**Kick-off: hand-crank spice mill**

Our gift and kitchenware buyers want a small all-metal spice mill for the table. The user holds it in one hand, turns a crank on top with the other, and takes the ground spice from a removable cup that is also the foot. We plan 100,000 a year.

**Use**
- Holds at least 15 g of whole peppercorns, up to 6 mm across.
- The cup catches at least 25 cm³.
- Grind is adjustable at home. At the finest setting no grain is thicker than 0.5 mm; at the coarsest, 1.2 mm grains pass. Changes are rare, so a common spanner is acceptable.
- Refilling needs no tools and must not disturb the grind setting. One finger opens the filling hole with 5 N or less, and it stays where it is put.
- The cup comes off by hand in less than half a turn.

**Size and mass**
- No taller than 120 mm.
- The crank sweeps inside a 100 mm circle.
- No more than 280 g empty.

**Loads and duty**
- Peppercorns resist with up to 0.6 N m. The hand should push with no more than 20 N.
- People lean on the crank: allow 50 N straight down on its handle.
- People overtighten the cup: allow 3 N m.
- About 50 turns a day for five years.

**Environment**
- Dry kitchen, oily spice, wiped but never washed. Surfaces touching spice must pass the food-contact rules of our markets.

**Look**
- Antique brass, with raised ornament all round the body and cup.

**Cost and making**
- Factory cost of 6 dollars or less, packed.
- We are a die-casting and plating shop for metal tableware. Our dies carry four side slides at most, and final assembly is done by hand at benches with small presses.

**Design reasoning**

**What the hand and the pepper ask for**

The grinding torque is 0.6 N m and the hand may push with 20 N, so the crank needs at least 30 mm of radius. The 100 mm circle allows about 45 mm once there is metal round the handle. I take 40 mm: 0.6 / 0.040 = 15 N, and the tip sweeps 45.2 mm from the axis.

Leaning on the handle is the harsher case. 50 N at 40 mm is a 2 N m rocking moment, which the crank, the shaft and its bearings must all carry.

Peppercorns weigh roughly 0.5 g/cm³ in bulk, so 15 g needs 30 cm³.

**Hopper above, burrs below, cup under them**

The spice falls through the mill, so the hopper sits over the burrs and the burrs over the cup. A shaft runs from the crank down to the inner burr.

Flat disc burrs are the simple choice, but on an M6 x 1 thread each turn would move their gap by a full millimetre. A cone with a 20 degree half-angle changes its gap by only 0.36 mm per turn (tan 20°), so I use a cone in a ring. The cone also has depth for flutes that pull whole corns in.

**Cracking first, then cutting**

The ring is narrowest at a throat 4.5 mm above its lower face. Above the throat, 12 coarse teeth crack the corns against five flutes in the cone. Below it, 36 fine teeth face the cone's 30.

At the finest setting the crests close from 0.5 mm apart at the throat to 0.1 mm at the outlet. Adding the tooth depths there, the largest grain is 0.1 + 0.15 + 0.14 = 0.39 mm. Lowering the cone by 2.2 mm opens the crests to 0.9 mm. The flutes then reach the outlet, and grains of about 1.35 mm pass.

Both burrs are 420 stainless steel, injection moulded from powder and hardened to 52 HRC. Cutting tapered teeth one by one would not suit the cost target. Moulding asks for teeth that draw along the axis and a flat face to stand on in the furnace. Only the band that centres the ring is ground.

**Holding the cone central without blocking the corns**

The shaft is 6.12 mm in 6.2 mm bores. Its lower bearing is a hub cast in the body on three arms. The hub is 9.2 mm across and the ring's mouth 21.6 mm, which leaves 6.2 mm for a 6 mm corn.

The upper bearing must sit in the lid. Leaning on the handle gives about 46 N sideways there (2000 N mm over a 43 mm span), and 51 N when the hand is grinding too. On the bare edge of 0.8 mm sheet that is 10 MPa. A riveted brass bush keeps at least 4.4 mm of journal and brings it down to 1.9 MPa.

**Setting the grind with two standard nuts**

An M6 nut on the shaft rests on the bush and hangs the cone at its height. The crank sits on two flats above it, and an M6 dome nut locks the stack. Slacken the dome nut, hold the crank, and turn the lower nut. The hub's lower face stops the cone with 0.1 mm left between the teeth, if all runs central.

The crank is 1.5 mm thick and about 9.2 mm wide beside its hub. There the lean gives 50 x 32.5 / (9.2 x 1.5² / 6) = 470 MPa. Mild steel yields near 200 MPa and would need 2.3 mm with no margin, so the crank is stamped from spring steel and must then be hardened.

The lean also puts 2000 / (π x 4.77³ / 32) = 188 MPa into the shaft's thread root. Annealed 304 yields near 205 MPa, so the shaft needs cold-drawn bar, and its flats a sum with the nuts' preload.

**Filling without touching the setting**

A lift-off lid would mean undoing both nuts and losing the setting. A door in the side would break the ornament. Instead the lid has a curved slot 8 mm wide, with a dished shutter beneath that turns on the bush. The opening is 7.1 mm wide.

A bought wave washer presses the shutter up with 15 N. At a friction of 0.2 on two faces, the knob needs 15 x 0.2 x 2 x 5.7 / 11.4 = 3 N, and the same friction holds the shutter in place. The knob passes 2 mm under the crank.

**A body that does several jobs in one casting**

The cost target decides the body. A brass tube would need rolled ornament, a fitted shaft guide and a fitted cup joint. A zinc die casting carries the ornament, the guide, the keys that hold the ring burr and the ramps for the cup.

With four slides, the surface lies up to 45 degrees to the pull, so the relief is rounded and at most about 0.55 mm high. The burr seat, guide, ring groove and lid spigot are turned.

The ring burr slips in from below until its notches find the keys, and a retaining ring holds it. A press fit would strain the zinc and scrape the plating. The lid is drawn steel, pressed on a knurled spigot.

**A round cup from two castings**

A straight cup in line with the body could be one casting, but at 25 cm³ it would make the mill about 6 mm taller, and there would be less to grip. A 50 mm belly gives the fingers a third more leverage. A core cannot leave a belly through a narrow neck, so the cup is two zinc castings, bonded at the widest line with food-grade epoxy. I accept the extra piece and save money by machining neither half.

The bond covers 2π x 23.2 x 4.2 = 610 mm². At 2 MPa it holds 28 N m, against 3 N m from the hand.

A fine screw thread would take several turns. Four lugs on ramps with an 8 mm lead lock in an eighth of a turn, and the 4 degree slope holds by friction. Overtightening gives about 350 N, or 12 MPa on the lugs.

**Finish**

Zinc and sheet steel are coppered and nickelled all over. Brass plate and lacquer go on the outside only, so the spice meets nickel there. The bush is a brass almost free of lead.

**Order of assembly**

1. Rivet the shutter knob to the shutter, peen the crank knob over its washer, and peen the shaft under the cone.
2. Slip the ring burr into the body and spring in the retaining ring.
3. Stack wave washer, shutter and lid on the bush, rivet it, and press the lid on the body.
4. Pass the shaft up from below. Fit nut, crank and dome nut.
5. Raise the cone to its stop, back off 0.7 of a turn and lock.
6. Bond the cup, let it cure, and twist it on.

**Check against the brief**

- Height: met, 108.7 mm of 120.
- Crank circle: met, 90.4 mm of 100.
- Mass: met, 243 g of 280.
- Filling: met, about 38 cm³ or 19 g against 15; 6 mm corns have 6.2 mm at the tightest place above the burrs.
- Cup: met, about 30 cm³ against 25 with the cone at its lowest.
- Finest grind: to be tested. It is 0.39 mm with the cone central, but about 0.48 mm with all the play on one side, close to the 0.5 mm limit.
- Coarsest grind: met on geometry, about 1.35 mm against 1.2.
- Hand force: met, 15 N of 20.
- Refilling: met; it needs no tools and leaves both nuts alone.
- Shutter: 3 N by calculation; to be tested, as it rests on friction.
- Cup removal: met, an eighth of a turn.
- 50 N on the handle: the bush carries it at 1.9 MPa; the crank must be hardened and the shaft cold drawn, and its flats worked out; the thin lid, slotted beside the bush, is to be tested.
- 3 N m on the cup: met; 28 N m in the bond, 12 MPa on zinc that yields near 200.
- Five years' wear and food contact: to be tested.
- Ornament: met, all round body and cup. Colour: the antique darkening must still be specified.
- Cost: not costed; parts, plating, labour and packing must be priced against 6 dollars. The many-purpose body casting, unmachined cup, moulded burrs and standard nuts serve it.

Weak spots still open:

- At the coarsest setting the dome nut has only 3.2 mm of thread, broken by the two flats. A longer shaft would run too deep into it at the finest. Stripping at the spanner's 2 N m must be worked out.
- No spring holds the cone down, so pulling on the crank lifts it to the fine stop.
- Nothing stops the coarse end; with both nuts off, the shaft drops out. It needs an end stop.
- At the fine stop, play may let the teeth graze. When the mill is empty the ring burr sinks and leaves only about 0.04 mm. The bearings, ring seat and groove need less play.
- The lower bearing is plated zinc without a bush, and needs one if the nickel wears through.
- A casting error of 0.2 mm moves the cup's tight position by 9 degrees.
- The retaining ring's sizes need confirming with its supplier.

design.py (build123d, millimetres) builds the pieces and their assembly, and ends with product, the parts list, where each made piece names the folder of its shop programs. Its other words: bodies: what moves as one, the first standing still; joins: how the copies of a body hold; joints: a tree, each at 0 in the pose drawn; after: joints that move first; holds_by: the pair that keeps a setting, or hand, or load; lifted: off the floor for this move; flexible: thin and springy; stops: copies that meet at the end of a range; couples: gears, screws, belts and cables; order: each copy with the way it comes from, and how far; show: about six seconds of the product at work; set: formed after fitting; comes_out: pulls right out; yearly: how many are made in a year; spec: the ratings, loads, sizes and flows of such a product; lead: screwed in along its way.

FILE: design.py
"""Hand-crank spice mill: zinc body and catch cup with a cast relief, conical steel burrs."""
from math import asin, copysign, cos, degrees, pi, radians, sin, sqrt, tan

from build123d import *


# Bought parts: ISO 4032 M6 nut, DIN 1587 M6 dome nut, ISO 7089 M3 washer, wave washer, light single-turn retaining ring for a 30 bore
THREAD_D, PITCH = 6, 1
NUT_AF, NUT_H = 10, 5.2
DOME_HEX_H, DOME_D, DOME_H, DOME_DEPTH = 4.8, 9.5, 12, 7.2
WASHER_BORE, WASHER_D, WASHER_T = 3.2, 7, 0.5
WAVE_BORE, WAVE_D, WAVE_T, WAVE_H = 10, 12.6, 0.2, 0.8  # 1.18 high when free, 15 N as fitted
CLIP_W, CLIP_T, CLIP_GAP = 2.2, 0.64, 5  # flat wire without lugs, 31.4 across when free

# Cup: two spherical castings that meet between the rope bands
CUP_R, BOWL_H, BOWL_CENTRE = 24.8, 12.4, 15.5
CUP_WALL, FOOT_ROUND = 1.2, 1.5  # wall and flat foot
BOWL_R = sqrt(CUP_R**2 + (BOWL_CENTRE - BOWL_H) ** 2)
SHOULDER_H, COLLAR_Z, COLLAR_FOOT_R, COLLAR_TOP_R, COLLAR_ARC_R, COLLAR_ROUND = 19.5, 14.8, 20.4, 19.7, 20, 0.7
CUP_SEAT_R, CUP_SEAT_H, CUP_SEAT_TAPER, GLUE_GAP = 23.3, 4.2, 0.2, 0.1  # lap between the halves, filled with food-grade epoxy
LIP_R, LIP_H, LIP_T = CUP_SEAT_R - GLUE_GAP, CUP_SEAT_H + GLUE_GAP, 1  # the lip bottoms in its seat and leaves no crevice
MOUTH_R, MOUTH_DEPTH = 18.8, 1

# Twist lock: lugs in the cup's neck ride up ramps on the body's stub, and wedge the cup against the body's shoulder
NECK_R, NECK_Z, STUB_R, STUB_L, LOCK_PLAY = 18, 13.5, 16.7, 5.5, 0.2
LUGS, LUG_LEAD, LUG_Z, LUG_T, LUG_FLANK, LUG_ARC = 4, 8, 3.2, 1.5, 15, 26
RAMP_END_R, RAMP_END_AT = 8.5, 11.5  # an arc runs both ends of a ramp out

# Body, heights from its lower end
BODY_R, GROUND_R, BODY_H, LID_SEAT_Z = 18.5, 18, 59.2, 53
FIELD_Z, FIELD_H, BORDER_H, BEAD_W, BEAD_LINE_W = 30.5, 20.4, 8.4, 2, 0.4
SEAM_ANGLE, SEAM_W = -45, 0.6  # the seam is a rib wide enough to fill
BORDER_OFFSET = FIELD_H / 2 + BEAD_W + BORDER_H / 2
HOPPER_TOP_R, HOPPER_LOW_R, THROAT_R, FUNNEL_H = 16.9, 16.2, 14, 2.5
GUIDE_D, GUIDE_H, ARMS, ARM_T, ARM_H = 9.2, 7, 3, 2.2, 5.5  # three-armed shaft guide
GROOVE_D, GROOVE_W, GROOVE_Z = 31, 0.8, 1.7  # for the 30 mm retaining ring under the ring burr, turned before plating
LID_TIGHT, SPIGOT_KNURL = 0.08, 0.1  # the lid's spigot is knurled this deep, and drawn smooth over the knurl's crests

# Lid and fill slot; angles count anticlockwise from +x
LID_R, LID_H, LID_T, LID_FLAT_R, LID_DOME_R, LID_CORNER_R = 18.9, 11.1, 0.8, 6.5, 28, 3.2
LID_SLOPE = asin((LID_R - LID_CORNER_R - LID_FLAT_R) / (LID_DOME_R - LID_CORNER_R))
SKIRT_H = LID_H - LID_CORNER_R - (LID_DOME_R - LID_CORNER_R) * (1 - cos(LID_SLOPE))
SLOT_R, SLOT_W, SLOT_START, SLOT_ARC = 11.4, 8, -121, 130

# Bush riveted into the lid: the shaft's upper bearing, the adjusting nut's thrust face and the shutter's pivot
BUSH_D, BUSH_L, FLANGE_D, FLANGE_T, PIVOT_D, PIVOT_PLAY = 8.4, 7, 13, 1.2, 9.8, 0.2
BUSH_NECK_D, LID_HOLE_D, BUSH_HEAD_D, BUSH_HEAD_H = 7.6, 7.7, 9.4, 0.4

# Shutter, with its knob on +x. The wave washer holds its flat middle against the lid
SHUTTER_T, SHUTTER_HUB_R, WINDOW_EDGE = 0.5, 8.3, -28
SHUTTER_R, DISH_R, WINDOW_ARC = 16.5, 24, 140  # dished to 0.2 under the slot's outer edge
PAD_R, PAD_DEPTH, PAD_SLOPE = 2.7, 1.4, 35  # level seat for the knob
SHUTTER_KNOB_D, SHUTTER_KNOB_H, KNURL_H, KNURL_DEPTH, KNURL_TEETH = 5, 5.8, 0.4, 0.15, 36
RIVET_HOLE_D, RIVET_D, RIVET_HEAD_D, RIVET_HEAD_H = 3, 2.9, 4, 0.6

# Burrs
RING_D, RING_H, RING_PLAY = 30, 10, 0.06  # the ring slips in and turns until its notches find the keys
SLEEVE_R, SLEEVE_H = 12.5, GROOVE_Z + GROOVE_W  # the retaining ring, squeezed into the bore, passes over this sleeve
CROWN_R, CROWN_H, KEY_R, KEY_PLAY = 13.8, 2, 12, 0.4
RING_THROAT_R, RING_THROAT_Z, RING_MOUTH_R = 9.5, 4.5, 10.8
RING_FINE, RING_COARSE, COARSE_TURN = 36, 12, 3
CONE_R, CONE_H, CONE_ANGLE, CONE_TEETH, CONE_TWIST = 11, 12, 20, 30, -8
FINE_DEPTHS, COARSE_DEPTHS, CONE_DEPTHS = (0.15, 0.7), (1, 1.7), (0.1, 0.6)  # of the teeth, below and above
FLUTES, FLUTE_R, FLUTE_DEPTH, FLUTE_TWIST, RECESS_R, RECESS_H = 5, 3.6, 2.4, -16, 7.5, 4.5
CONE_PROUD, FINE_GAP = 1, 0.1  # where the cone's top meets the guide: it stands this far out of the ring, and this far from its teeth
BACKED_OFF, TRAVEL = 0.7, 2.2  # as set, and from finest to coarsest

# Shaft
BEARING_D, BEARING_PLAY = 6.2, 0.08  # bush and guide: the thread passes both, and only the plain shank runs in them
SHANK_D, SHAFT_L, THREAD_L, POINT_D, POINT_L = BEARING_D - BEARING_PLAY, 66.4, 14.5, 4.6, 0.8
FLATS_AF, FLATS_L, FLATS_PLAY = 4, 8.4, 0.15  # they back up the nuts, which clamp the crank with 2 N m on the spanner
SQUARE, SQUARE_ROUND, HEAD_D, HEAD_H, SQUARE_PLAY = 4, 0.5, 6.5, 1.2, 0.1

# Crank and its knob
CRANK_R, CRANK_T, HUB_R, HUB_FLAT, TIP_R = 40, 1.5, 7.6, 6.9, 5.2
HUB_STEP = [(5, -HUB_FLAT), (6, -6.2), (6.5, -4.9)]
ARM_FRONT = [(7.5, -4.5), (12.5, -6.3), (18, -6.8), (24, -5.4), (31, -3), (35, -3.4)]
ARM_BACK = [(36, 4.5), (31, 4.8), (24, 3.1), (17.5, 1.4), (12, 2.4), (8, 4.6)]
KNOB_D, KNOB_H, KNOB_HEAD_D, KNOB_HEAD_H, KNOB_BLEND, KNOB_GAP = 5.8, 11, 7.7, 3.4, 1.5, 0.3
KNOB_HOLE_D, JOURNAL_D, JOURNAL_L, TAIL_D, PEEN_D, PEEN_H = 4.5, 4.3, 1.9, 3.1, 5.4, 0.9

# Sizes that follow
SPIGOT_D, GUIDE_Z = 2 * (LID_R - LID_T) + LID_TIGHT, RING_H + CROWN_H + 0.2
STOP_Z, PIVOT_L = CONE_H - CONE_PROUD, SHUTTER_T + WAVE_H
SEAT_Z, LOCK_TURN = SHOULDER_H - MOUTH_DEPTH, 180 / LUGS

SHOULDER_Z = BOWL_H + GLUE_GAP
BODY_Z = SHOULDER_Z + SEAT_Z - STUB_L
CONE_Z = BODY_Z - CONE_PROUD - BACKED_OFF
LID_Z = BODY_Z + LID_SEAT_Z
SHUTTER_Z, NUT_Z = LID_Z + LID_H - LID_T, LID_Z + LID_H + BUSH_HEAD_H
CRANK_Z = NUT_Z + NUT_H
CRANK_ANGLE, NUT_ANGLE, SHUTTER_ANGLE, BODY_ANGLE, SHOULDER_ANGLE, BOWL_ANGLE = 27, 24, -19, 3, -15, 3
KNOB_Z = CRANK_Z + CRANK_T + KNOB_GAP

# Ornament, unrolled. A stroke is its width, then pairs of (way round, height); a grain is one such pair.
RELIEF = 0.26  # height of a stroke over its width
BODY_ROUND, CUP_ROUND = 120, 144  # unrolled length of one turn
BORDER_WAVES, VINES, SCROLL_PAIRS, ROPE_STRANDS, GRAIN_R = 4, 8, 4, 96, 0.55
ROPE_H, ROPE = 3, [(1, 0, 0.2, 1.3, 2.8)]
RIM_Z, RIM_R, RIM_H = 3.3, 0.4, 0.2  # a plain bead borders the ropes, this far above and below the cup's seam
FIELD = [  # a quarter of the middle band, from the palmette to the seam
    (1.4, -14.8, 9.1, -12.3, 6.8, -9.7, 5, -8.2, 2, -7.4, -2, -5.6, -6, -2.4, -8.5, 2, -9.2, 6.8, -8.4, 10.4, -6.2, 12.3, -3,
     12.8, 1.3, 12, 5, 9.2, 8, 5.5, 8.9, 2.3, 8.2, -0.6, 7.3, -3.4, 7.3),
    (1.3, 3, 7.2, 1.4, 5, 0.6, 2, 0.2, -1.5, -1.8, -3.3, -4.4, -2.7, -6.5, -0.4),
    (1.3, 2.6, 0.7, 2.7, -1.6, 4.4, -4.2, 7.2, -4.7, 9.4, -2.9, 10.2, 0.4),
    (1.5, -6, 3.6, -4.8, 4.3, -3.3, 4, -2, 2.6, -2.6, 0.1),
    (0.9, -4.4, -4.6, -2, -5, 0.2, -4.2, 1.4, -2.4),
    (1.4, -14.7, -4.4, -12.8, -7.1, -9.8, -8.7, -6.8, -9.2, -3.4, -9.4),
    (0.9, 13.6, 3.6, 13.9, 5.1, 14.4, 6.7),
    (1.9, -3.2, 7.7, -3.3, 10), (1.6, 1.7, 0.9, 3.4, 2.5), (1.7, -5.8, -0.3, -4.2, 3),  # curled tips
    (1.7, -8.9, 9, -7.4, 6.4, -7, 2.8), (2.1, 1.8, -4.2, 2, -8.1), (1.2, 10.2, -8.2, 14.3, -9.3), (0.7, 13.8, -2.9, 14.3, 0.4),  # leaves
    (1.3, 6.3, 1.8, 8.4, 0.8), (1.7, 6.6, 2.8, 5.9, 6.2), (1.4, 7.8, 2.9, 9.3, 5.8), (1.3, 8.8, 2, 11.3, 3.1),  # flower
    (1.4, 5.8, 2, 3.9, 3.9), (1.4, 5.9, 0.7, 4.2, -1.6), (1.5, 8.7, -0.2, 5.8, -2.7),
    (1.8, -13.7, -0.1, -12.5, 1.2, -10.7, 2.3), (1.7, -13.9, -1.2, -9.8, -1.1), (1.9, -14.3, -2.2, -12.4, -3.6, -10.5, -5.8),  # palmette
]
PALMETTE_TIP = (2, -15, -1.6, -15, 6.6)
FIELD_GRAINS = [(11.4, 9.3), (12.7, 9.3), (14, 9.3), (12.2, 8.2), (13.5, 8.2), (14, -3.7), (13.5, -4.9), (12.7, -6.1), (14, -6.1),
                (13.3, -7.3), (-14.3, -8.2), (-13.9, -9.4), (-12.6, -9.4)]
BORDER = [  # half a wave of the narrow bands
    (1.2, -16.8, -1.3, -14, 0.7, -11.2, 2.3, -7.4, 3.1, -3.9, 2, -2.5, -0.3, -3.7, -2.6, -6.6, -3.3, -11, -2.4, -15.4, -3.5),
    (0.8, -3.7, -0.6, -4.5, 0.7, -5.9, 0.7, -6.7, -0.7, -5.7, -2.2),
    (1, -4.7, -1.9, -5.3, 0), (1.5, -8.1, -1.8, -8.8, 1.8), (1, -10, 0.7, -12.7, -1), (1.4, -1.4, -1.4, 0.2, -3.7),
]
VINE = [  # one repeat on the cup's shoulder
    (1.2, -8.4, 11, -4.6, 13, 0.2, 13.7, 5, 12.9, 8.7, 10.6, 11.6, 7.5, 14.6, 5.3, 19.7, 4.1, 24, 5.1, 25.7, 7.5, 26, 10.1),
    (0.9, -1.4, 5.5, -2.1, 6.8, -1.7, 8.3), (0.9, 9.2, 8.4, 9.9, 6.4, 9.9, 3.6), (1, 8.3, 3.5, 8.8, 6.4),  # stems and bud
    (1.2, -1.1, 8.2, -0.3, 10), (1.2, -1.2, 10.3, -1.9, 12.4), (1.1, -0.1, 10.4, 0.2, 12.7), (1.3, 0.8, 9.9, 2.4, 12.1),  # flower
    (1.3, -2, 9.9, -4.6, 11.1), (1.2, -2.5, 8.6, -5.1, 8.9), (1.1, 0.5, 9, 3, 9.2), (1, -0.1, 7.8, 1.7, 7.6, 2.7, 5.5),
    (1.4, -0.8, 7, 1.1, 5.2), (1.3, 5.6, 9, 5.6, 11.4), (1, 4.2, 7.8, 6.7, 8.2), (0.9, 3.4, 5.7, 6.2, 7.1),
    (0.8, 3.4, 12.2, 4.1, 8.8), (0.8, -5, 10.8, -7.1, 9.4),  # leaves
]
VINE_GRAINS = [(6.9, 13.8), (8.2, 13.8), (9.5, 13.8), (10.8, 13.8), (8.4, 12.7), (9.7, 12.7), (11.3, 4), (12.6, 4), (13.9, 4), (11.8, 5.1)]
SCROLL = [  # half a repeat on the bowl
    (1.1, 14, 2.2, 16, 5, 13.6, 7.7, 9.2, 8.5, 4.9, 7.6, 2.9, 4.8, 4.6, 2.6, 8.6, 2.9), (0.9, 0.8, 2.2, 1.3, 6, 2.4, 9.2),
    (1.3, 8.3, 5, 10.3, 5), (1.2, 7.9, 5.6, 5.7, 6.7), (1.2, 7.7, 4.6, 4.6, 4.4), (1.2, 9.3, 6, 9.3, 7.6),
    (1.2, 10.7, 5.6, 13, 6.6), (1.2, 10.7, 4.4, 13.5, 3.6),
]
SCROLL_BUDS = [(1, 0, 5, 0, 9), (1.3, 18, 2.4, 18, 6.8)]
SCROLL_GRAINS = [(3.8, 9.1), (14.7, 9), (16, 9), (17.3, 9), (16.6, 7.9)]

UP, DOWN = (Align.CENTER, Align.CENTER, Align.MIN), (Align.CENTER, Align.CENTER, Align.MAX)


def moved(strokes, du=0, dv=0, su=1, sv=1):
    """The strokes mirrored by su and sv, then shifted by du and dv."""
    return [(w, *[n for u, v in zip(p[::2], p[1::2]) for n in (su * u + du, sv * v + dv)]) for w, *p in strokes]


def grains(places):
    return [(0.8, u - GRAIN_R, v, u + GRAIN_R, v) for u, v in places]


def relief(strokes, repeats, turn, ground, centre=None):
    """Rounded strokes round a cylinder, or round a sphere about z = centre; u = 0 lies toward -y.
    Long ones are vines and short ones petals. They are low enough to draw from four die slides."""
    def wrapped(point, lift):
        r = sqrt((ground + lift) ** 2 - (0 if centre is None else point.Y - centre) ** 2)
        return Vector(*polar(r, 360 * point.X / turn - 90), point.Y)

    def bead(width, *p):
        path = Edge.make_spline([Vector(u, v) for u, v in zip(p[::2], p[1::2])])
        steps, taper, sections = 2 * round(2 + path.length / 3), min(0.5, 1.5 * width / path.length), []
        for t in (k / steps for k in range(steps + 1)):
            size = width * sin(pi / 2 * min(1, t / taper, (1 - t) / taper)) ** 0.7
            side = (path % t).cross(Vector(0, 0, size / 2 + 0.1))
            left, right = wrapped(path @ t + side, -0.15), wrapped(path @ t - side, -0.15)
            crest = wrapped(path @ t, size * (RELIEF + 0.1 / width) - 0.1)
            sections.append(Wire([Edge.make_three_point_arc(left, crest, right), Edge.make_line(right, left)]))
        return Solid.make_loft(sections)

    return [copy for stroke in strokes for copy in PolarLocations(0, repeats) * bead(*stroke)]


def polar(r, angle):
    return r * cos(radians(angle)), r * sin(radians(angle))


def saw(crest, depth, teeth, turn=0):
    """Corners of a ring of saw teeth. Steep flanks face clockwise on a cone (depth > 0), the other way in a ring."""
    step = copysign(360 / teeth, depth)
    corners = [p for k in range(teeth) for p in (polar(crest - depth, turn + (k - 0.2) * step), polar(crest, turn + k * step))]
    return corners if depth > 0 else corners[::-1]


def lock_thread(inner, outer, side, arc):
    """An arc of the twist lock's helix, centred on +x, above (side 1) or below (side -1) the flank that bears at z = 0."""
    middle, lean, rise = (NECK_R + STUB_R) / 2, tan(radians(LUG_FLANK)), LUG_LEAD * arc / 360
    with BuildPart() as thread:
        with BuildSketch(Plane.XZ):
            Polygon(*[(r, (middle - r) * lean) for r in (inner, outer)],
                    *[(r, side * LUG_T + (r - middle) * lean) for r in (outer, inner)], align=None)
        sweep(path=Edge.make_helix(LUG_LEAD, rise, middle), is_frenet=True)
    return Location((0, 0, -rise / 2), -arc / 2) * thread.part


def make_cup_bowl():
    inner, lip_top_r = BOWL_R - CUP_WALL, LIP_R - CUP_SEAT_TAPER
    foot_r, floor_r = sqrt(BOWL_R**2 - BOWL_CENTRE**2), sqrt(inner**2 - (BOWL_CENTRE - CUP_WALL) ** 2)
    bore_r, top = lip_top_r - LIP_T, BOWL_H + LIP_H
    blend = (bore_r - 0.35, BOWL_CENTRE - sqrt(inner**2 - (bore_r - 0.35) ** 2))
    rim_angle = degrees(asin((BOWL_H - RIM_Z - BOWL_CENTRE) / BOWL_R))
    scroll = SCROLL + grains(SCROLL_GRAINS)
    ornament = relief(moved(scroll + moved(scroll, su=-1) + SCROLL_BUDS, dv=-2 * RIM_R), SCROLL_PAIRS, CUP_ROUND, BOWL_R, BOWL_CENTRE)
    ornament += relief(moved(ROPE, dv=BOWL_H - ROPE_H), ROPE_STRANDS, CUP_ROUND, BOWL_R, BOWL_CENTRE)
    with BuildPart() as bowl:
        with BuildSketch(Plane.XZ) as section:
            with BuildLine():
                Polyline((floor_r, CUP_WALL), (0, CUP_WALL), (0, 0), (foot_r, 0))
                RadiusArc((foot_r, 0), (CUP_R, BOWL_H), -BOWL_R)
                Polyline((CUP_R, BOWL_H), (LIP_R, BOWL_H), (lip_top_r, top), (bore_r, top), blend)
                RadiusArc(blend, (floor_r, CUP_WALL), inner)
            make_face()
            fillet([v for v in section.vertices() if v.X > 1 and v.Y < 2], FOOT_ROUND)
            with Locations((0, BOWL_CENTRE)), Locations(polar(BOWL_R - RIM_R + RIM_H, rim_angle)):
                Circle(RIM_R)
        revolve(axis=Axis.Z)
    return bowl.part.fuse(Compound(ornament))


def make_cup_shoulder():
    inner, lug_z, seat_top_r = CUP_R - CUP_WALL, SEAT_Z - STUB_L + LUG_Z, CUP_SEAT_R - CUP_SEAT_TAPER
    neck = (sqrt(CUP_R**2 - COLLAR_Z**2), COLLAR_Z)
    run_out, belly = (sqrt(inner**2 - NECK_Z**2), NECK_Z), (seat_top_r - 0.5, CUP_SEAT_H)
    ornament = relief(VINE + grains(VINE_GRAINS), VINES, CUP_ROUND, CUP_R, 0) + relief(ROPE, ROPE_STRANDS, CUP_ROUND, CUP_R, 0)
    lug = lock_thread(STUB_R + LOCK_PLAY, NECK_R + 0.4, 1, LUG_ARC)
    with BuildPart() as shoulder:
        with BuildSketch(Plane.XZ) as section:
            with BuildLine():
                Polyline(belly, (seat_top_r, CUP_SEAT_H), (CUP_SEAT_R, 0), (CUP_R, 0))
                RadiusArc((CUP_R, 0), neck, -CUP_R)
                Line(neck, (COLLAR_FOOT_R, COLLAR_Z))
                RadiusArc((COLLAR_FOOT_R, COLLAR_Z), (COLLAR_TOP_R, SHOULDER_H), COLLAR_ARC_R)
                Polyline((COLLAR_TOP_R, SHOULDER_H), (MOUTH_R, SHOULDER_H), (MOUTH_R, SEAT_Z), (NECK_R + 0.08, SEAT_Z),
                         (NECK_R, lug_z + LUG_T / 2), (NECK_R + 0.2, NECK_Z), run_out)
                RadiusArc(run_out, belly, inner)
            make_face()
            for corner, radius in ((COLLAR_TOP_R, SHOULDER_H), COLLAR_ROUND), ((COLLAR_FOOT_R, COLLAR_Z), 0.25), (run_out, 0.6):
                fillet(section.vertices().sort_by_distance(corner)[0], radius)
            with Locations(polar(CUP_R - RIM_R + RIM_H, degrees(asin(RIM_Z / CUP_R)))):
                Circle(RIM_R)
        revolve(axis=Axis.Z)
        with Locations((0, 0, lug_z)), PolarLocations(0, LUGS, start_angle=BODY_ANGLE - SHOULDER_ANGLE):
            add(lug)
    return shoulder.part.fuse(Compound(ornament))

def make_body():
    spigot_r, seat_r = SPIGOT_D / 2, RING_D / 2
    field, wave = FIELD + grains(FIELD_GRAINS), BORDER + moved(BORDER, BODY_ROUND / BORDER_WAVES / 2, sv=-1)
    ornament = relief(moved(field + moved(field, BODY_ROUND / 4, su=-1) + [PALMETTE_TIP], dv=FIELD_Z), 2, BODY_ROUND, GROUND_R)
    for way in 1, -1:
        ornament += relief(moved(wave, dv=FIELD_Z + way * BORDER_OFFSET, sv=way), BORDER_WAVES, BODY_ROUND, GROUND_R)
    ramp = lock_thread(STUB_R - 0.4, NECK_R - LOCK_PLAY, -1, 2 * LOCK_TURN) & Pos(RAMP_END_AT) * Cylinder(RAMP_END_R, 2 * STUB_L)
    with BuildPart() as body:
        with BuildSketch(Plane.XZ.rotated((0, 0, SEAM_ANGLE))):
            Polygon((seat_r + 0.4, 0), (STUB_R - 0.4, 0), (STUB_R, 0.4), (STUB_R, STUB_L), (BODY_R, STUB_L), (BODY_R, LID_SEAT_Z),
                    (spigot_r, LID_SEAT_Z), (spigot_r, BODY_H - 0.8), (spigot_r - 0.25, BODY_H), (HOPPER_TOP_R, BODY_H),
                    (HOPPER_LOW_R, GUIDE_Z + FUNNEL_H), (THROAT_R, GUIDE_Z), (THROAT_R + 0.1, RING_H), (seat_r, RING_H), (seat_r, 0.4),
                    align=None)
            # sunk grounds of the three bands, and the line in the upper bead
            for z, h in (0, FIELD_H), (-BORDER_OFFSET, BORDER_H), (BORDER_OFFSET, BORDER_H), ((FIELD_H + BEAD_W) / 2, BEAD_LINE_W):
                with Locations((GROUND_R, FIELD_Z + z)):
                    Rectangle(1, h, align=(Align.MIN, Align.CENTER), mode=Mode.SUBTRACT)
            with Locations((0, GROOVE_Z)):  # groove for the retaining ring
                Rectangle(GROOVE_D / 2, GROOVE_W, align=Align.MIN, mode=Mode.SUBTRACT)
        revolve(axis=Axis.Z)
        with Locations((0, 0, LUG_Z)), PolarLocations(0, LUGS):
            add(ramp)
        # shaft guide: a hub whose lower face stops the cone, arms, and under each arm a key for the ring burr
        with BuildSketch(Plane.XY.offset(GUIDE_Z)) as hub:
            Circle(GUIDE_D / 2)
        extrude(amount=GUIDE_H, taper=2)
        extrude(hub.sketch, STOP_Z - GUIDE_Z, taper=3)
        with BuildSketch(Plane.XY.offset(GUIDE_Z)):
            with PolarLocations((GUIDE_D / 2 + HOPPER_TOP_R) / 2, ARMS):
                Rectangle(HOPPER_TOP_R - GUIDE_D / 2 + 1.6, ARM_T)
        extrude(amount=ARM_H, taper=3)
        with BuildSketch(Plane.XY.offset(GUIDE_Z)):
            with PolarLocations(KEY_R, ARMS):
                Rectangle(THROAT_R - KEY_R + 0.5, ARM_T, align=(Align.MIN, Align.CENTER))
        extrude(amount=-CROWN_H, taper=2)
        Hole(BEARING_D / 2)
        with BuildSketch(Plane.XY.offset(STUB_L + MOUTH_DEPTH + 0.2)):  # die seams, from the cup's rim to the lid
            with PolarLocations(GROUND_R - 0.3, 2, start_angle=SEAM_ANGLE):
                Rectangle(BODY_R - GROUND_R + 0.38, SEAM_W, align=(Align.MIN, Align.CENTER))
        extrude(amount=LID_SEAT_Z - STUB_L - MOUTH_DEPTH - 0.4)
    return body.part.fuse(Compound(ornament))


def lid_form(inset):
    """The solid inside the lid's outer face (inset 0) or inner face (inset LID_T)."""
    corner_r = LID_CORNER_R - inset
    with BuildPart() as form:
        with BuildSketch(Plane.XZ):
            with BuildLine():
                Polyline((LID_FLAT_R, LID_H - inset), (0, LID_H - inset), (0, 0), (LID_R - inset, 0), (LID_R - inset, SKIRT_H))
                corner = CenterArc((LID_R - LID_CORNER_R, SKIRT_H), corner_r, 0, 90 - degrees(LID_SLOPE))
                RadiusArc(corner @ 1, (LID_FLAT_R, LID_H - inset), inset - LID_DOME_R)
            make_face()
        revolve(axis=Axis.Z)
    return form.part


def fill_slot():
    with BuildSketch() as slot:
        SlotArc(Edge.make_circle(SLOT_R, start_angle=0, end_angle=SLOT_ARC), SLOT_W, rotation=SLOT_START)
    return slot.sketch


def make_lid():
    with BuildPart() as lid:
        add(lid_form(0))
        add(lid_form(LID_T), mode=Mode.SUBTRACT)
        with BuildSketch():
            add(fill_slot())
            Circle(LID_HOLE_D / 2)
        extrude(amount=LID_H, mode=Mode.SUBTRACT)
    return lid.part


def make_lid_bush(peened=True):
    """z = 0 is the shoulder under the lid."""
    with BuildPart() as bush:
        Cylinder(BUSH_D / 2, BUSH_L, align=DOWN)
        Cylinder(PIVOT_D / 2, PIVOT_L, align=DOWN)
        with Locations((0, 0, -PIVOT_L)):
            Cylinder(FLANGE_D / 2, FLANGE_T, align=DOWN)
        spread = (BUSH_HEAD_D**2 - BEARING_D**2) / (BUSH_NECK_D**2 - BEARING_D**2)
        Cylinder(BUSH_NECK_D / 2, LID_T + (0 if peened else BUSH_HEAD_H * spread), align=UP)
        if peened:
            with Locations((0, 0, LID_T)):
                Cylinder(BUSH_HEAD_D / 2, BUSH_HEAD_H, align=UP)
        Hole(BEARING_D / 2)
    return bush.part


def shutter_form(inset):
    """The solid under the shutter's upper face (inset 0) or lower face (inset SHUTTER_T). z = 0 touches the lid."""
    pad_r, slope = PAD_R + inset * tan(radians(PAD_SLOPE / 2)), tan(radians(PAD_SLOPE))
    with BuildPart() as form:
        with BuildSketch(Plane.XZ):
            with BuildLine():
                dish = CenterArc((LID_FLAT_R, -DISH_R), DISH_R - inset, 90, -35)
                Polyline(dish @ 0, (0, -inset), (0, -DISH_R), ((dish @ 1).X, -DISH_R), dish @ 1)
            make_face()
        revolve(axis=Axis.Z)
        with Locations((SLOT_R, 0, -PAD_DEPTH - inset)):
            Cone(pad_r, pad_r + 2 / slope, 2, align=UP, mode=Mode.SUBTRACT)
    return form.part


def shutter_plate():
    with BuildSketch() as plate:
        Circle(SHUTTER_R)
        Polygon((0, 0), *[polar(2 * SHUTTER_R, WINDOW_EDGE - WINDOW_ARC * k / 2) for k in (2, 1, 0)], align=None, mode=Mode.SUBTRACT)
        Circle(SHUTTER_HUB_R)
        fillet(plate.vertices(), 0.6)
    return plate.sketch


def make_shutter():
    with BuildPart() as shutter:
        add(shutter_form(0))
        add(shutter_form(SHUTTER_T), mode=Mode.SUBTRACT)
        with BuildSketch():
            add(shutter_plate())
            Circle((PIVOT_D + PIVOT_PLAY) / 2, mode=Mode.SUBTRACT)
            with Locations((SLOT_R, 0)):
                Circle(RIVET_HOLE_D / 2, mode=Mode.SUBTRACT)
        extrude(amount=LID_H, both=True, mode=Mode.INTERSECT)
    return shutter.part


def make_shutter_knob(peened=True):
    r = SHUTTER_KNOB_D / 2
    with BuildPart() as knob:
        Cylinder(r, SHUTTER_KNOB_H, align=UP)
        chamfer(knob.edges().sort_by(Axis.Z)[-1], KNURL_H)
        with BuildSketch(Plane((r, 0, SHUTTER_KNOB_H - KNURL_H), x_dir=(0, 1, 0), z_dir=(-1, 0, 1))):
            RegularPolygon(KNURL_DEPTH, 4)
        notch = extrude(amount=2 * KNURL_H, both=True, mode=Mode.PRIVATE)
        with PolarLocations(0, KNURL_TEETH):
            add(notch, mode=Mode.SUBTRACT)
        Cylinder(RIVET_D / 2, SHUTTER_T + (0 if peened else RIVET_HEAD_H * (RIVET_HEAD_D / RIVET_D) ** 2), align=DOWN)
        if peened:
            with Locations((0, 0, -SHUTTER_T)):
                Cylinder(RIVET_HEAD_D / 2, RIVET_HEAD_H, align=DOWN)
    return knob.part


def make_ring_burr():
    outlet_r = CONE_R - CONE_PROUD * tan(radians(CONE_ANGLE)) + FINE_GAP
    with BuildPart() as ring:
        with BuildSketch(Plane.XZ):
            r = (RING_D - RING_PLAY) / 2
            Polygon((0, 0), (SLEEVE_R, 0), (SLEEVE_R + 0.1, SLEEVE_H), (r, SLEEVE_H), (r, RING_H - 0.4), (r - 0.4, RING_H),
                    (CROWN_R, RING_H), (CROWN_R, RING_H + CROWN_H), (0, RING_H + CROWN_H), align=None)
        revolve(axis=Axis.Z)
        fine = zip((0, RING_THROAT_Z), (outlet_r, RING_THROAT_R), FINE_DEPTHS)
        coarse = zip((RING_THROAT_Z, RING_H + CROWN_H), (RING_THROAT_R + 0.1, RING_MOUTH_R), COARSE_DEPTHS)
        for row, teeth, turn in (fine, RING_FINE, 0), (coarse, RING_COARSE, COARSE_TURN):
            for z, crest, depth in row:
                with BuildSketch(Plane.XY.offset(z)):
                    Polygon(*saw(crest, -depth, teeth, turn), align=None)
            loft(ruled=True, mode=Mode.SUBTRACT)
        with BuildSketch(Plane.XY.offset(RING_H)):  # notches for the body's keys
            with PolarLocations(KEY_R, ARMS):
                Rectangle(6, ARM_T + KEY_PLAY)
        extrude(amount=CROWN_H, mode=Mode.SUBTRACT)
    return ring.part


def make_cone_burr():
    top_r = CONE_R - CONE_H * tan(radians(CONE_ANGLE))
    with BuildPart() as flute:  # deep at the top, running out among the fine teeth
        for z, centre, r in (0.5, polar(CONE_R + 3.2, 0), 3), (CONE_H, polar(top_r - FLUTE_DEPTH + FLUTE_R, FLUTE_TWIST), FLUTE_R):
            with BuildSketch(Plane.XY.offset(z)), Locations(centre):
                Circle(r)
        loft(ruled=True)
    with BuildPart() as cone:
        for z, crest, depth, turn in zip((0, CONE_H), (CONE_R, top_r), CONE_DEPTHS, (0, CONE_TWIST)):
            with BuildSketch(Plane.XY.offset(z)):
                Polygon(*saw(crest, depth, CONE_TEETH, turn), align=None)
        loft(ruled=True)
        with PolarLocations(0, FLUTES):
            add(flute.part, mode=Mode.SUBTRACT)
        Cone(RECESS_R, RECESS_R - 1, RECESS_H, align=UP, mode=Mode.SUBTRACT)
        with BuildSketch():
            RectangleRounded(SQUARE + SQUARE_PLAY, SQUARE + SQUARE_PLAY, SQUARE_ROUND)
        extrude(amount=CONE_H, mode=Mode.SUBTRACT)
    return cone.part


def make_shaft(peened=True):
    """z = 0 is the shoulder that the cone is peened against. The thread is M6 x 1."""
    grip = CONE_H - RECESS_H
    with BuildPart() as shaft:
        Cylinder(SHANK_D / 2, SHAFT_L - THREAD_L, align=UP)
        Cylinder(THREAD_D / 2, SHAFT_L - POINT_L, align=UP)
        with Locations((0, 0, SHAFT_L)):
            Cone(THREAD_D / 2, POINT_D / 2, POINT_L, align=DOWN)
            with GridLocations(0, FLATS_AF + 2, 1, 2):
                Box(THREAD_D, 2, FLATS_L, align=DOWN, mode=Mode.SUBTRACT)
        with BuildSketch() as square:
            RectangleRounded(SQUARE, SQUARE, SQUARE_ROUND)
        extrude(amount=-grip - (0 if peened else pi * HEAD_D**2 / 4 * HEAD_H / square.sketch.area))
        if peened:
            with Locations((0, 0, -grip)):
                Cylinder(HEAD_D / 2, HEAD_H, align=DOWN)
    return shaft.part


def crank_blank():
    with BuildSketch() as blank:
        with BuildLine():
            tip = CenterArc((CRANK_R, 0), TIP_R, -100, 195)
            hub = CenterArc((0, 0), HUB_R, 72, 108 + degrees(asin(HUB_FLAT / HUB_R)))
            Line(hub @ 1, HUB_STEP[0])
            Spline(*HUB_STEP, ARM_FRONT[0], tangents=((1, 0), (1, -0.2)))
            Spline(*ARM_FRONT, tip @ 0, tangents=((1, -0.2), tip % 0))
            Spline(tip @ 1, *ARM_BACK, hub @ 0, tangents=(tip % 1, hub % 0))
        make_face()
        with BuildSketch(mode=Mode.SUBTRACT):  # double-D hole for the shaft's flats
            Circle((THREAD_D + FLATS_PLAY) / 2)
            Rectangle(2 * THREAD_D, FLATS_AF + FLATS_PLAY, mode=Mode.INTERSECT)
        with Locations((CRANK_R, 0)):
            Circle(KNOB_HOLE_D / 2, mode=Mode.SUBTRACT)
    return blank.sketch


def make_crank():
    with BuildPart() as crank:
        extrude(crank_blank(), CRANK_T, dir=(0, 0, 1))
    return crank.part


def make_crank_knob(peened=True):
    r, neck_z, washer_z = KNOB_D / 2, KNOB_H - KNOB_HEAD_H, -JOURNAL_L - WASHER_T
    with BuildPart() as peen:
        Cylinder(PEEN_D / 2, PEEN_H, align=DOWN)
        chamfer(peen.edges().sort_by(Axis.Z)[0], 0.6)
    with BuildPart() as knob:
        with BuildSketch(Plane.XZ) as section:
            with BuildLine():
                Polyline((r, KNOB_H), (0, KNOB_H), (0, -JOURNAL_L), (JOURNAL_D / 2, -JOURNAL_L), (JOURNAL_D / 2, 0), (r, 0), (r, neck_z))
                ThreePointArc((r, neck_z), (KNOB_HEAD_D / 2, neck_z + KNOB_HEAD_H / 2), (r, KNOB_H))
            make_face()
            fillet(section.vertices().sort_by_distance((r, neck_z))[0], KNOB_BLEND)
        revolve(axis=Axis.Z)
        with Locations((0, 0, -JOURNAL_L)):
            Cylinder(TAIL_D / 2, WASHER_T + (0 if peened else peen.part.volume / (pi * TAIL_D**2 / 4)), align=DOWN)
        if peened:
            with Locations((0, 0, washer_z)):
                add(peen.part)
    return knob.part


def hexagon(height):
    with BuildPart() as blank:
        with BuildSketch():
            RegularPolygon(NUT_AF / 2, 6, major_radius=False)
        extrude(amount=height)
        with BuildSketch(Plane.XZ):
            r = NUT_AF / 2
            Polygon((0, 0), (r - 0.05, 0), (r + 1, 0.6), (r + 1, height - 0.6), (r - 0.05, height), (0, height), align=None)
        revolve(axis=Axis.Z, mode=Mode.INTERSECT)
    return blank.part


def make_adjusting_nut():
    with BuildPart() as nut:
        add(hexagon(NUT_H))
        Hole(THREAD_D / 2)
    return nut.part


def make_dome_nut():
    with BuildPart() as nut:
        Cylinder(DOME_D / 2, DOME_H - DOME_D / 2, align=UP)
        with Locations((0, 0, DOME_H - DOME_D / 2)):
            Sphere(DOME_D / 2)
        add(hexagon(DOME_HEX_H))
        Cylinder(THREAD_D / 2, DOME_DEPTH, align=UP, mode=Mode.SUBTRACT)
    return nut.part


def make_washer():
    with BuildPart() as washer:
        Cylinder(WASHER_D / 2, WASHER_T, align=UP)
        Hole(WASHER_BORE / 2)
    return washer.part


def make_wave_washer():
    rise = (WAVE_H - WAVE_T) / 2
    rims = [Edge.make_spline([(*polar(d / 2, a), rise * (1 + cos(radians(3 * a)))) for a in range(0, 360, 10)], periodic=True)
            for d in (WAVE_BORE, WAVE_D)]
    with BuildPart() as washer:
        extrude(Face.make_surface_from_curves(*rims), WAVE_T, dir=(0, 0, 1))
    return washer.part


def make_retaining_ring():
    """As sprung into its groove, where it presses on the floor."""
    with BuildPart() as clip:
        with BuildSketch():
            Circle(GROOVE_D / 2)
            Circle(GROOVE_D / 2 - CLIP_W, mode=Mode.SUBTRACT)
            Rectangle(CLIP_GAP, GROOVE_D, align=(Align.CENTER, Align.MIN), mode=Mode.SUBTRACT)
        extrude(amount=CLIP_T)
    return clip.part


KNOB_AT = (*polar(CRANK_R, CRANK_ANGLE), KNOB_Z)

if __name__ == "__main__":
    assembly = Compound(children=[
        Location((0, 0, BODY_Z), BODY_ANGLE) * make_body(),  # Body-1
        Location((0, 0, BODY_Z), BODY_ANGLE) * make_ring_burr(),  # Ring burr-1
        Location((0, 0, BODY_Z + GROOVE_Z)) * make_retaining_ring(),  # Retaining ring-1
        Location((0, 0, LID_Z)) * make_lid(),  # Lid-1
        Location((0, 0, SHUTTER_Z)) * make_lid_bush(),  # Lid bush-1
        Location((0, 0, SHUTTER_Z - PIVOT_L)) * make_wave_washer(),  # Wave washer-1
        Location((0, 0, SHUTTER_Z), SHUTTER_ANGLE) * make_shutter(),  # Shutter-1
        Location((*polar(SLOT_R, SHUTTER_ANGLE), SHUTTER_Z - PAD_DEPTH)) * make_shutter_knob(),  # Shutter knob-1
        Location((0, 0, CONE_Z), CRANK_ANGLE) * make_cone_burr(),  # Cone burr-1
        Location((0, 0, CONE_Z + CONE_H), CRANK_ANGLE) * make_shaft(),  # Shaft-1
        Location((0, 0, NUT_Z), NUT_ANGLE) * make_adjusting_nut(),  # Adjusting nut-1
        Location((0, 0, CRANK_Z), CRANK_ANGLE) * make_crank(),  # Crank-1
        Location((0, 0, CRANK_Z + CRANK_T), NUT_ANGLE) * make_dome_nut(),  # Dome nut-1
        Location(KNOB_AT) * make_crank_knob(),  # Crank knob-1
        Location(KNOB_AT) * Location((0, 0, -JOURNAL_L - WASHER_T)) * make_washer(),  # Washer-1
        Location((0, 0, SHOULDER_Z), SHOULDER_ANGLE) * make_cup_shoulder(),  # Cup shoulder-1
        Location((0, 0, 0), BOWL_ANGLE) * make_cup_bowl(),  # Cup bowl-1
    ])

BRASS, AXIS = "#857238 brass", {"at": [0, 0, 0], "axis": [0, 0, 1]}
KNOB_SLACK = degrees((SLOT_W - SHUTTER_KNOB_D) / 2 / SLOT_R)
SHUT, OPEN = SLOT_START - KNOB_SLACK - SHUTTER_ANGLE, SLOT_START + SLOT_ARC + KNOB_SLACK - SHUTTER_ANGLE
SLACKENED = {"lock": 360 * (TRAVEL - BACKED_OFF) / PITCH}
product = {
    "name": "Hand-crank spice mill",
    "yearly": 100000,

    "pieces": {
        # body, cup and lid are nickel plated all over, and brass plated outside only
        "Body": {"folder": "body", "material": "zinc", "finish": BRASS},
        "Cup shoulder": {"folder": "cup_shoulder", "material": "zinc", "finish": BRASS},
        "Cup bowl": {"folder": "cup_bowl", "material": "zinc", "finish": BRASS},
        "Lid": {"folder": "lid", "material": "steel DC01", "finish": BRASS},
        "Lid bush": {"folder": "lid_bush", "material": "brass C260", "finish": BRASS, "set": True},
        "Shutter": {"folder": "shutter", "material": "steel DC01", "finish": BRASS},
        "Shutter knob": {"folder": "shutter_knob", "material": "brass C260", "finish": BRASS, "set": True},
        "Ring burr": {"folder": "ring_burr", "material": "stainless steel 420", "finish": "stainless steel"},
        "Cone burr": {"folder": "cone_burr", "material": "stainless steel 420", "finish": "stainless steel"},
        "Shaft": {"folder": "shaft", "material": "stainless steel 304", "finish": "stainless steel", "set": True,
                  "threads": [{"male": True, "d": THREAD_D, "pitch": PITCH, "from": [0, 0, SHAFT_L], "to": [0, 0, SHAFT_L - THREAD_L]}]},
        "Crank": {"folder": "crank", "material": "spring steel", "finish": BRASS},
        "Crank knob": {"folder": "crank_knob", "material": "brass C260", "finish": BRASS, "set": True},
        "Adjusting nut": {"bought": "ISO4032 M6", "finish": BRASS},
        "Dome nut": {"bought": "DIN1587 M6", "finish": BRASS},
        "Washer": {"bought": "ISO7089 M3", "finish": BRASS},
        "Wave washer": {"bought": "stainless wave spring washer 12.6 x 10 x 0.2, 15 N", "material": "stainless spring steel 301",
                        "finish": "stainless steel", "grams": 0.07, "flexible": True},
        "Retaining ring": {"bought": "stainless single-turn retaining ring for a 30 bore, 2.2 x 0.64, groove 31 x 0.8",
                           "material": "stainless spring steel 301", "finish": "stainless steel", "grams": 0.95, "flexible": True},
    },
    "bodies": {
        "frame": ["Body-1", "Ring burr-1", "Retaining ring-1", "Lid-1", "Lid bush-1", "Wave washer-1"],
        "shutter": ["Shutter-1", "Shutter knob-1"],
        "crank": ["Crank-1"],
        "knob": ["Crank knob-1", "Washer-1"],
        "spindle": ["Shaft-1", "Cone burr-1"],
        "adjuster": ["Adjusting nut-1"],
        "lock nut": ["Dome nut-1"],
        "cup": ["Cup shoulder-1", "Cup bowl-1"],
    },
    "joins": [
        ["Retaining ring-1", "Body-1", "snap"], ["Lid-1", "Body-1", "press"], ["Lid bush-1", "Lid-1", "stake"],
        ["Shaft-1", "Cone burr-1", "stake"], ["Shutter knob-1", "Shutter-1", "stake"], ["Crank knob-1", "Washer-1", "stake"],
        ["Cup bowl-1", "Cup shoulder-1", "glue"],
    ],
    "joints": [
        {"name": "crank", "type": "hinge", "on": "frame", "moves": "crank", **AXIS},
        {"name": "knob", "type": "hinge", "on": "crank", "moves": "knob", "at": KNOB_AT, "axis": [0, 0, 1]},
        # the shaft's flats slide in the crank; it is the adjusting nut, resting on the bush, that holds both up
        # weight and spice keep the cone down; pulled up, it meets the guide before the teeth can touch
        {"name": "gap", "type": "slide", "on": "crank", "moves": "spindle", **AXIS,
         "range": [BACKED_OFF - TRAVEL, BACKED_OFF], "after": SLACKENED},
        {"name": "adjust", "type": "hinge", "on": "crank", "moves": "adjuster", **AXIS,
         "range": [-360 * BACKED_OFF, 360 * (TRAVEL - BACKED_OFF)], "after": SLACKENED, "holds_by": ["Dome nut-1", "Crank-1"]},
        # it locks at 0 as set; at another setting it locks that many turns higher or lower
        {"name": "lock", "type": "screw", "on": "spindle", "moves": "lock nut", **AXIS,
         "pitch": PITCH, "range": [0, 2160], "comes_out": True},
        {"name": "shutter", "type": "hinge", "on": "frame", "moves": "shutter", **AXIS,
         "range": [SHUT, OPEN], "holds_by": ["Wave washer-1", "Shutter-1"]},
        {"name": "cup", "type": "screw", "on": "frame", "moves": "cup", **AXIS,
         "pitch": LUG_LEAD, "range": [-LOCK_TURN, 0], "comes_out": True, "lifted": True},
    ],
    "couples": [{"follows": "gap", "drive": "adjust", "ratio": -PITCH / 360, "between": ["Shaft-1", "Adjusting nut-1"]}],
    "stops": [
        {"joint": "shutter", "at": SHUT, "between": ["Shutter knob-1", "Lid-1"]},
        {"joint": "shutter", "at": OPEN, "between": ["Shutter knob-1", "Lid-1"]},
        {"joint": "gap", "at": BACKED_OFF, "between": ["Cone burr-1", "Body-1"]},
        # no fixed coarse stop: the slackened dome nut lands here, and with both nuts off the shaft drops out
        {"joint": "gap", "at": BACKED_OFF - TRAVEL, "between": ["Dome nut-1", "Crank-1"]},
    ],
    "order": [
        {"put": ["Body-1"]},
        {"put": ["Ring burr-1"], "from": [0, 0, -1], "travel": 20},
        {"put": ["Retaining ring-1"], "from": [0, 0, -1], "travel": 10},
        {"group": "shutter", "steps": [{"put": ["Shutter-1"]}, {"put": ["Shutter knob-1"], "from": [0, 0, 1], "travel": 10}]},
        {"group": "lid", "steps": [{"put": ["Lid bush-1"]}, {"put": ["Wave washer-1"], "from": [0, 0, 1], "travel": 10},
                                   {"put": ["@shutter"], "from": [0, 0, 1], "travel": 10}, {"put": ["Lid-1"], "from": [0, 0, 1], "travel": 20}]},
        {"put": ["@lid"], "from": [0, 0, 1], "travel": 15},
        {"group": "spindle", "steps": [{"put": ["Shaft-1"]}, {"put": ["Cone burr-1"], "from": [0, 0, -1], "travel": 15}]},
        {"put": ["@spindle"], "from": [0, 0, -1], "travel": 85},
        {"put": ["Adjusting nut-1"], "from": [0, 0, 1], "travel": 20},
        {"group": "crank", "steps": [{"put": ["Crank-1"]}, {"put": ["Crank knob-1"], "from": [0, 0, 1], "travel": 10},
                                     {"put": ["Washer-1"], "from": [0, 0, -1], "travel": 10}]},
        {"put": ["@crank"], "from": [0, 0, 1], "travel": 15},
        {"put": ["Dome nut-1"], "from": [0, 0, 1], "travel": 15},
        {"group": "cup", "steps": [{"put": ["Cup bowl-1"]}, {"put": ["Cup shoulder-1"], "from": [0, 0, 1], "travel": 10}]},
        {"put": ["@cup"], "path": [[0, 0, -LUG_LEAD * LOCK_TURN / 360], [0, 0, -15]], "lead": LUG_LEAD, "at": [0, 0, 0]},
    ],
    "spec": {
        "size": [None, None, CRANK_Z + CRANK_T + DOME_H], "grams": 243,
        "work": [{"drive": "adjust", "by": "finger", "out": "gap", "travel": TRAVEL}],
        "loads": [{"joint": "crank", "newton_metres": 0.6}, {"on": "Crank knob-1", "newtons": 50, "way": [0, 0, -1], "at": KNOB_AT},
                  {"joint": "cup", "newton_metres": 3}],
    },
    "show": [
        {"move": {"shutter": OPEN}, "seconds": 0.6},
        {"move": {"shutter": SHUT}, "seconds": 1.2},
        {"move": {"crank": -1080, "knob": 1080}, "seconds": 3.6, "steady": True},
        {"move": SLACKENED, "seconds": 0.8},
        {"move": {"adjust": -180}, "seconds": 0.6},
        {"move": {"adjust": 0}, "seconds": 0.6},
        {"move": {"lock": 0}, "seconds": 0.8},
        {"move": {"shutter": 0}, "seconds": 0.8},
    ],
}
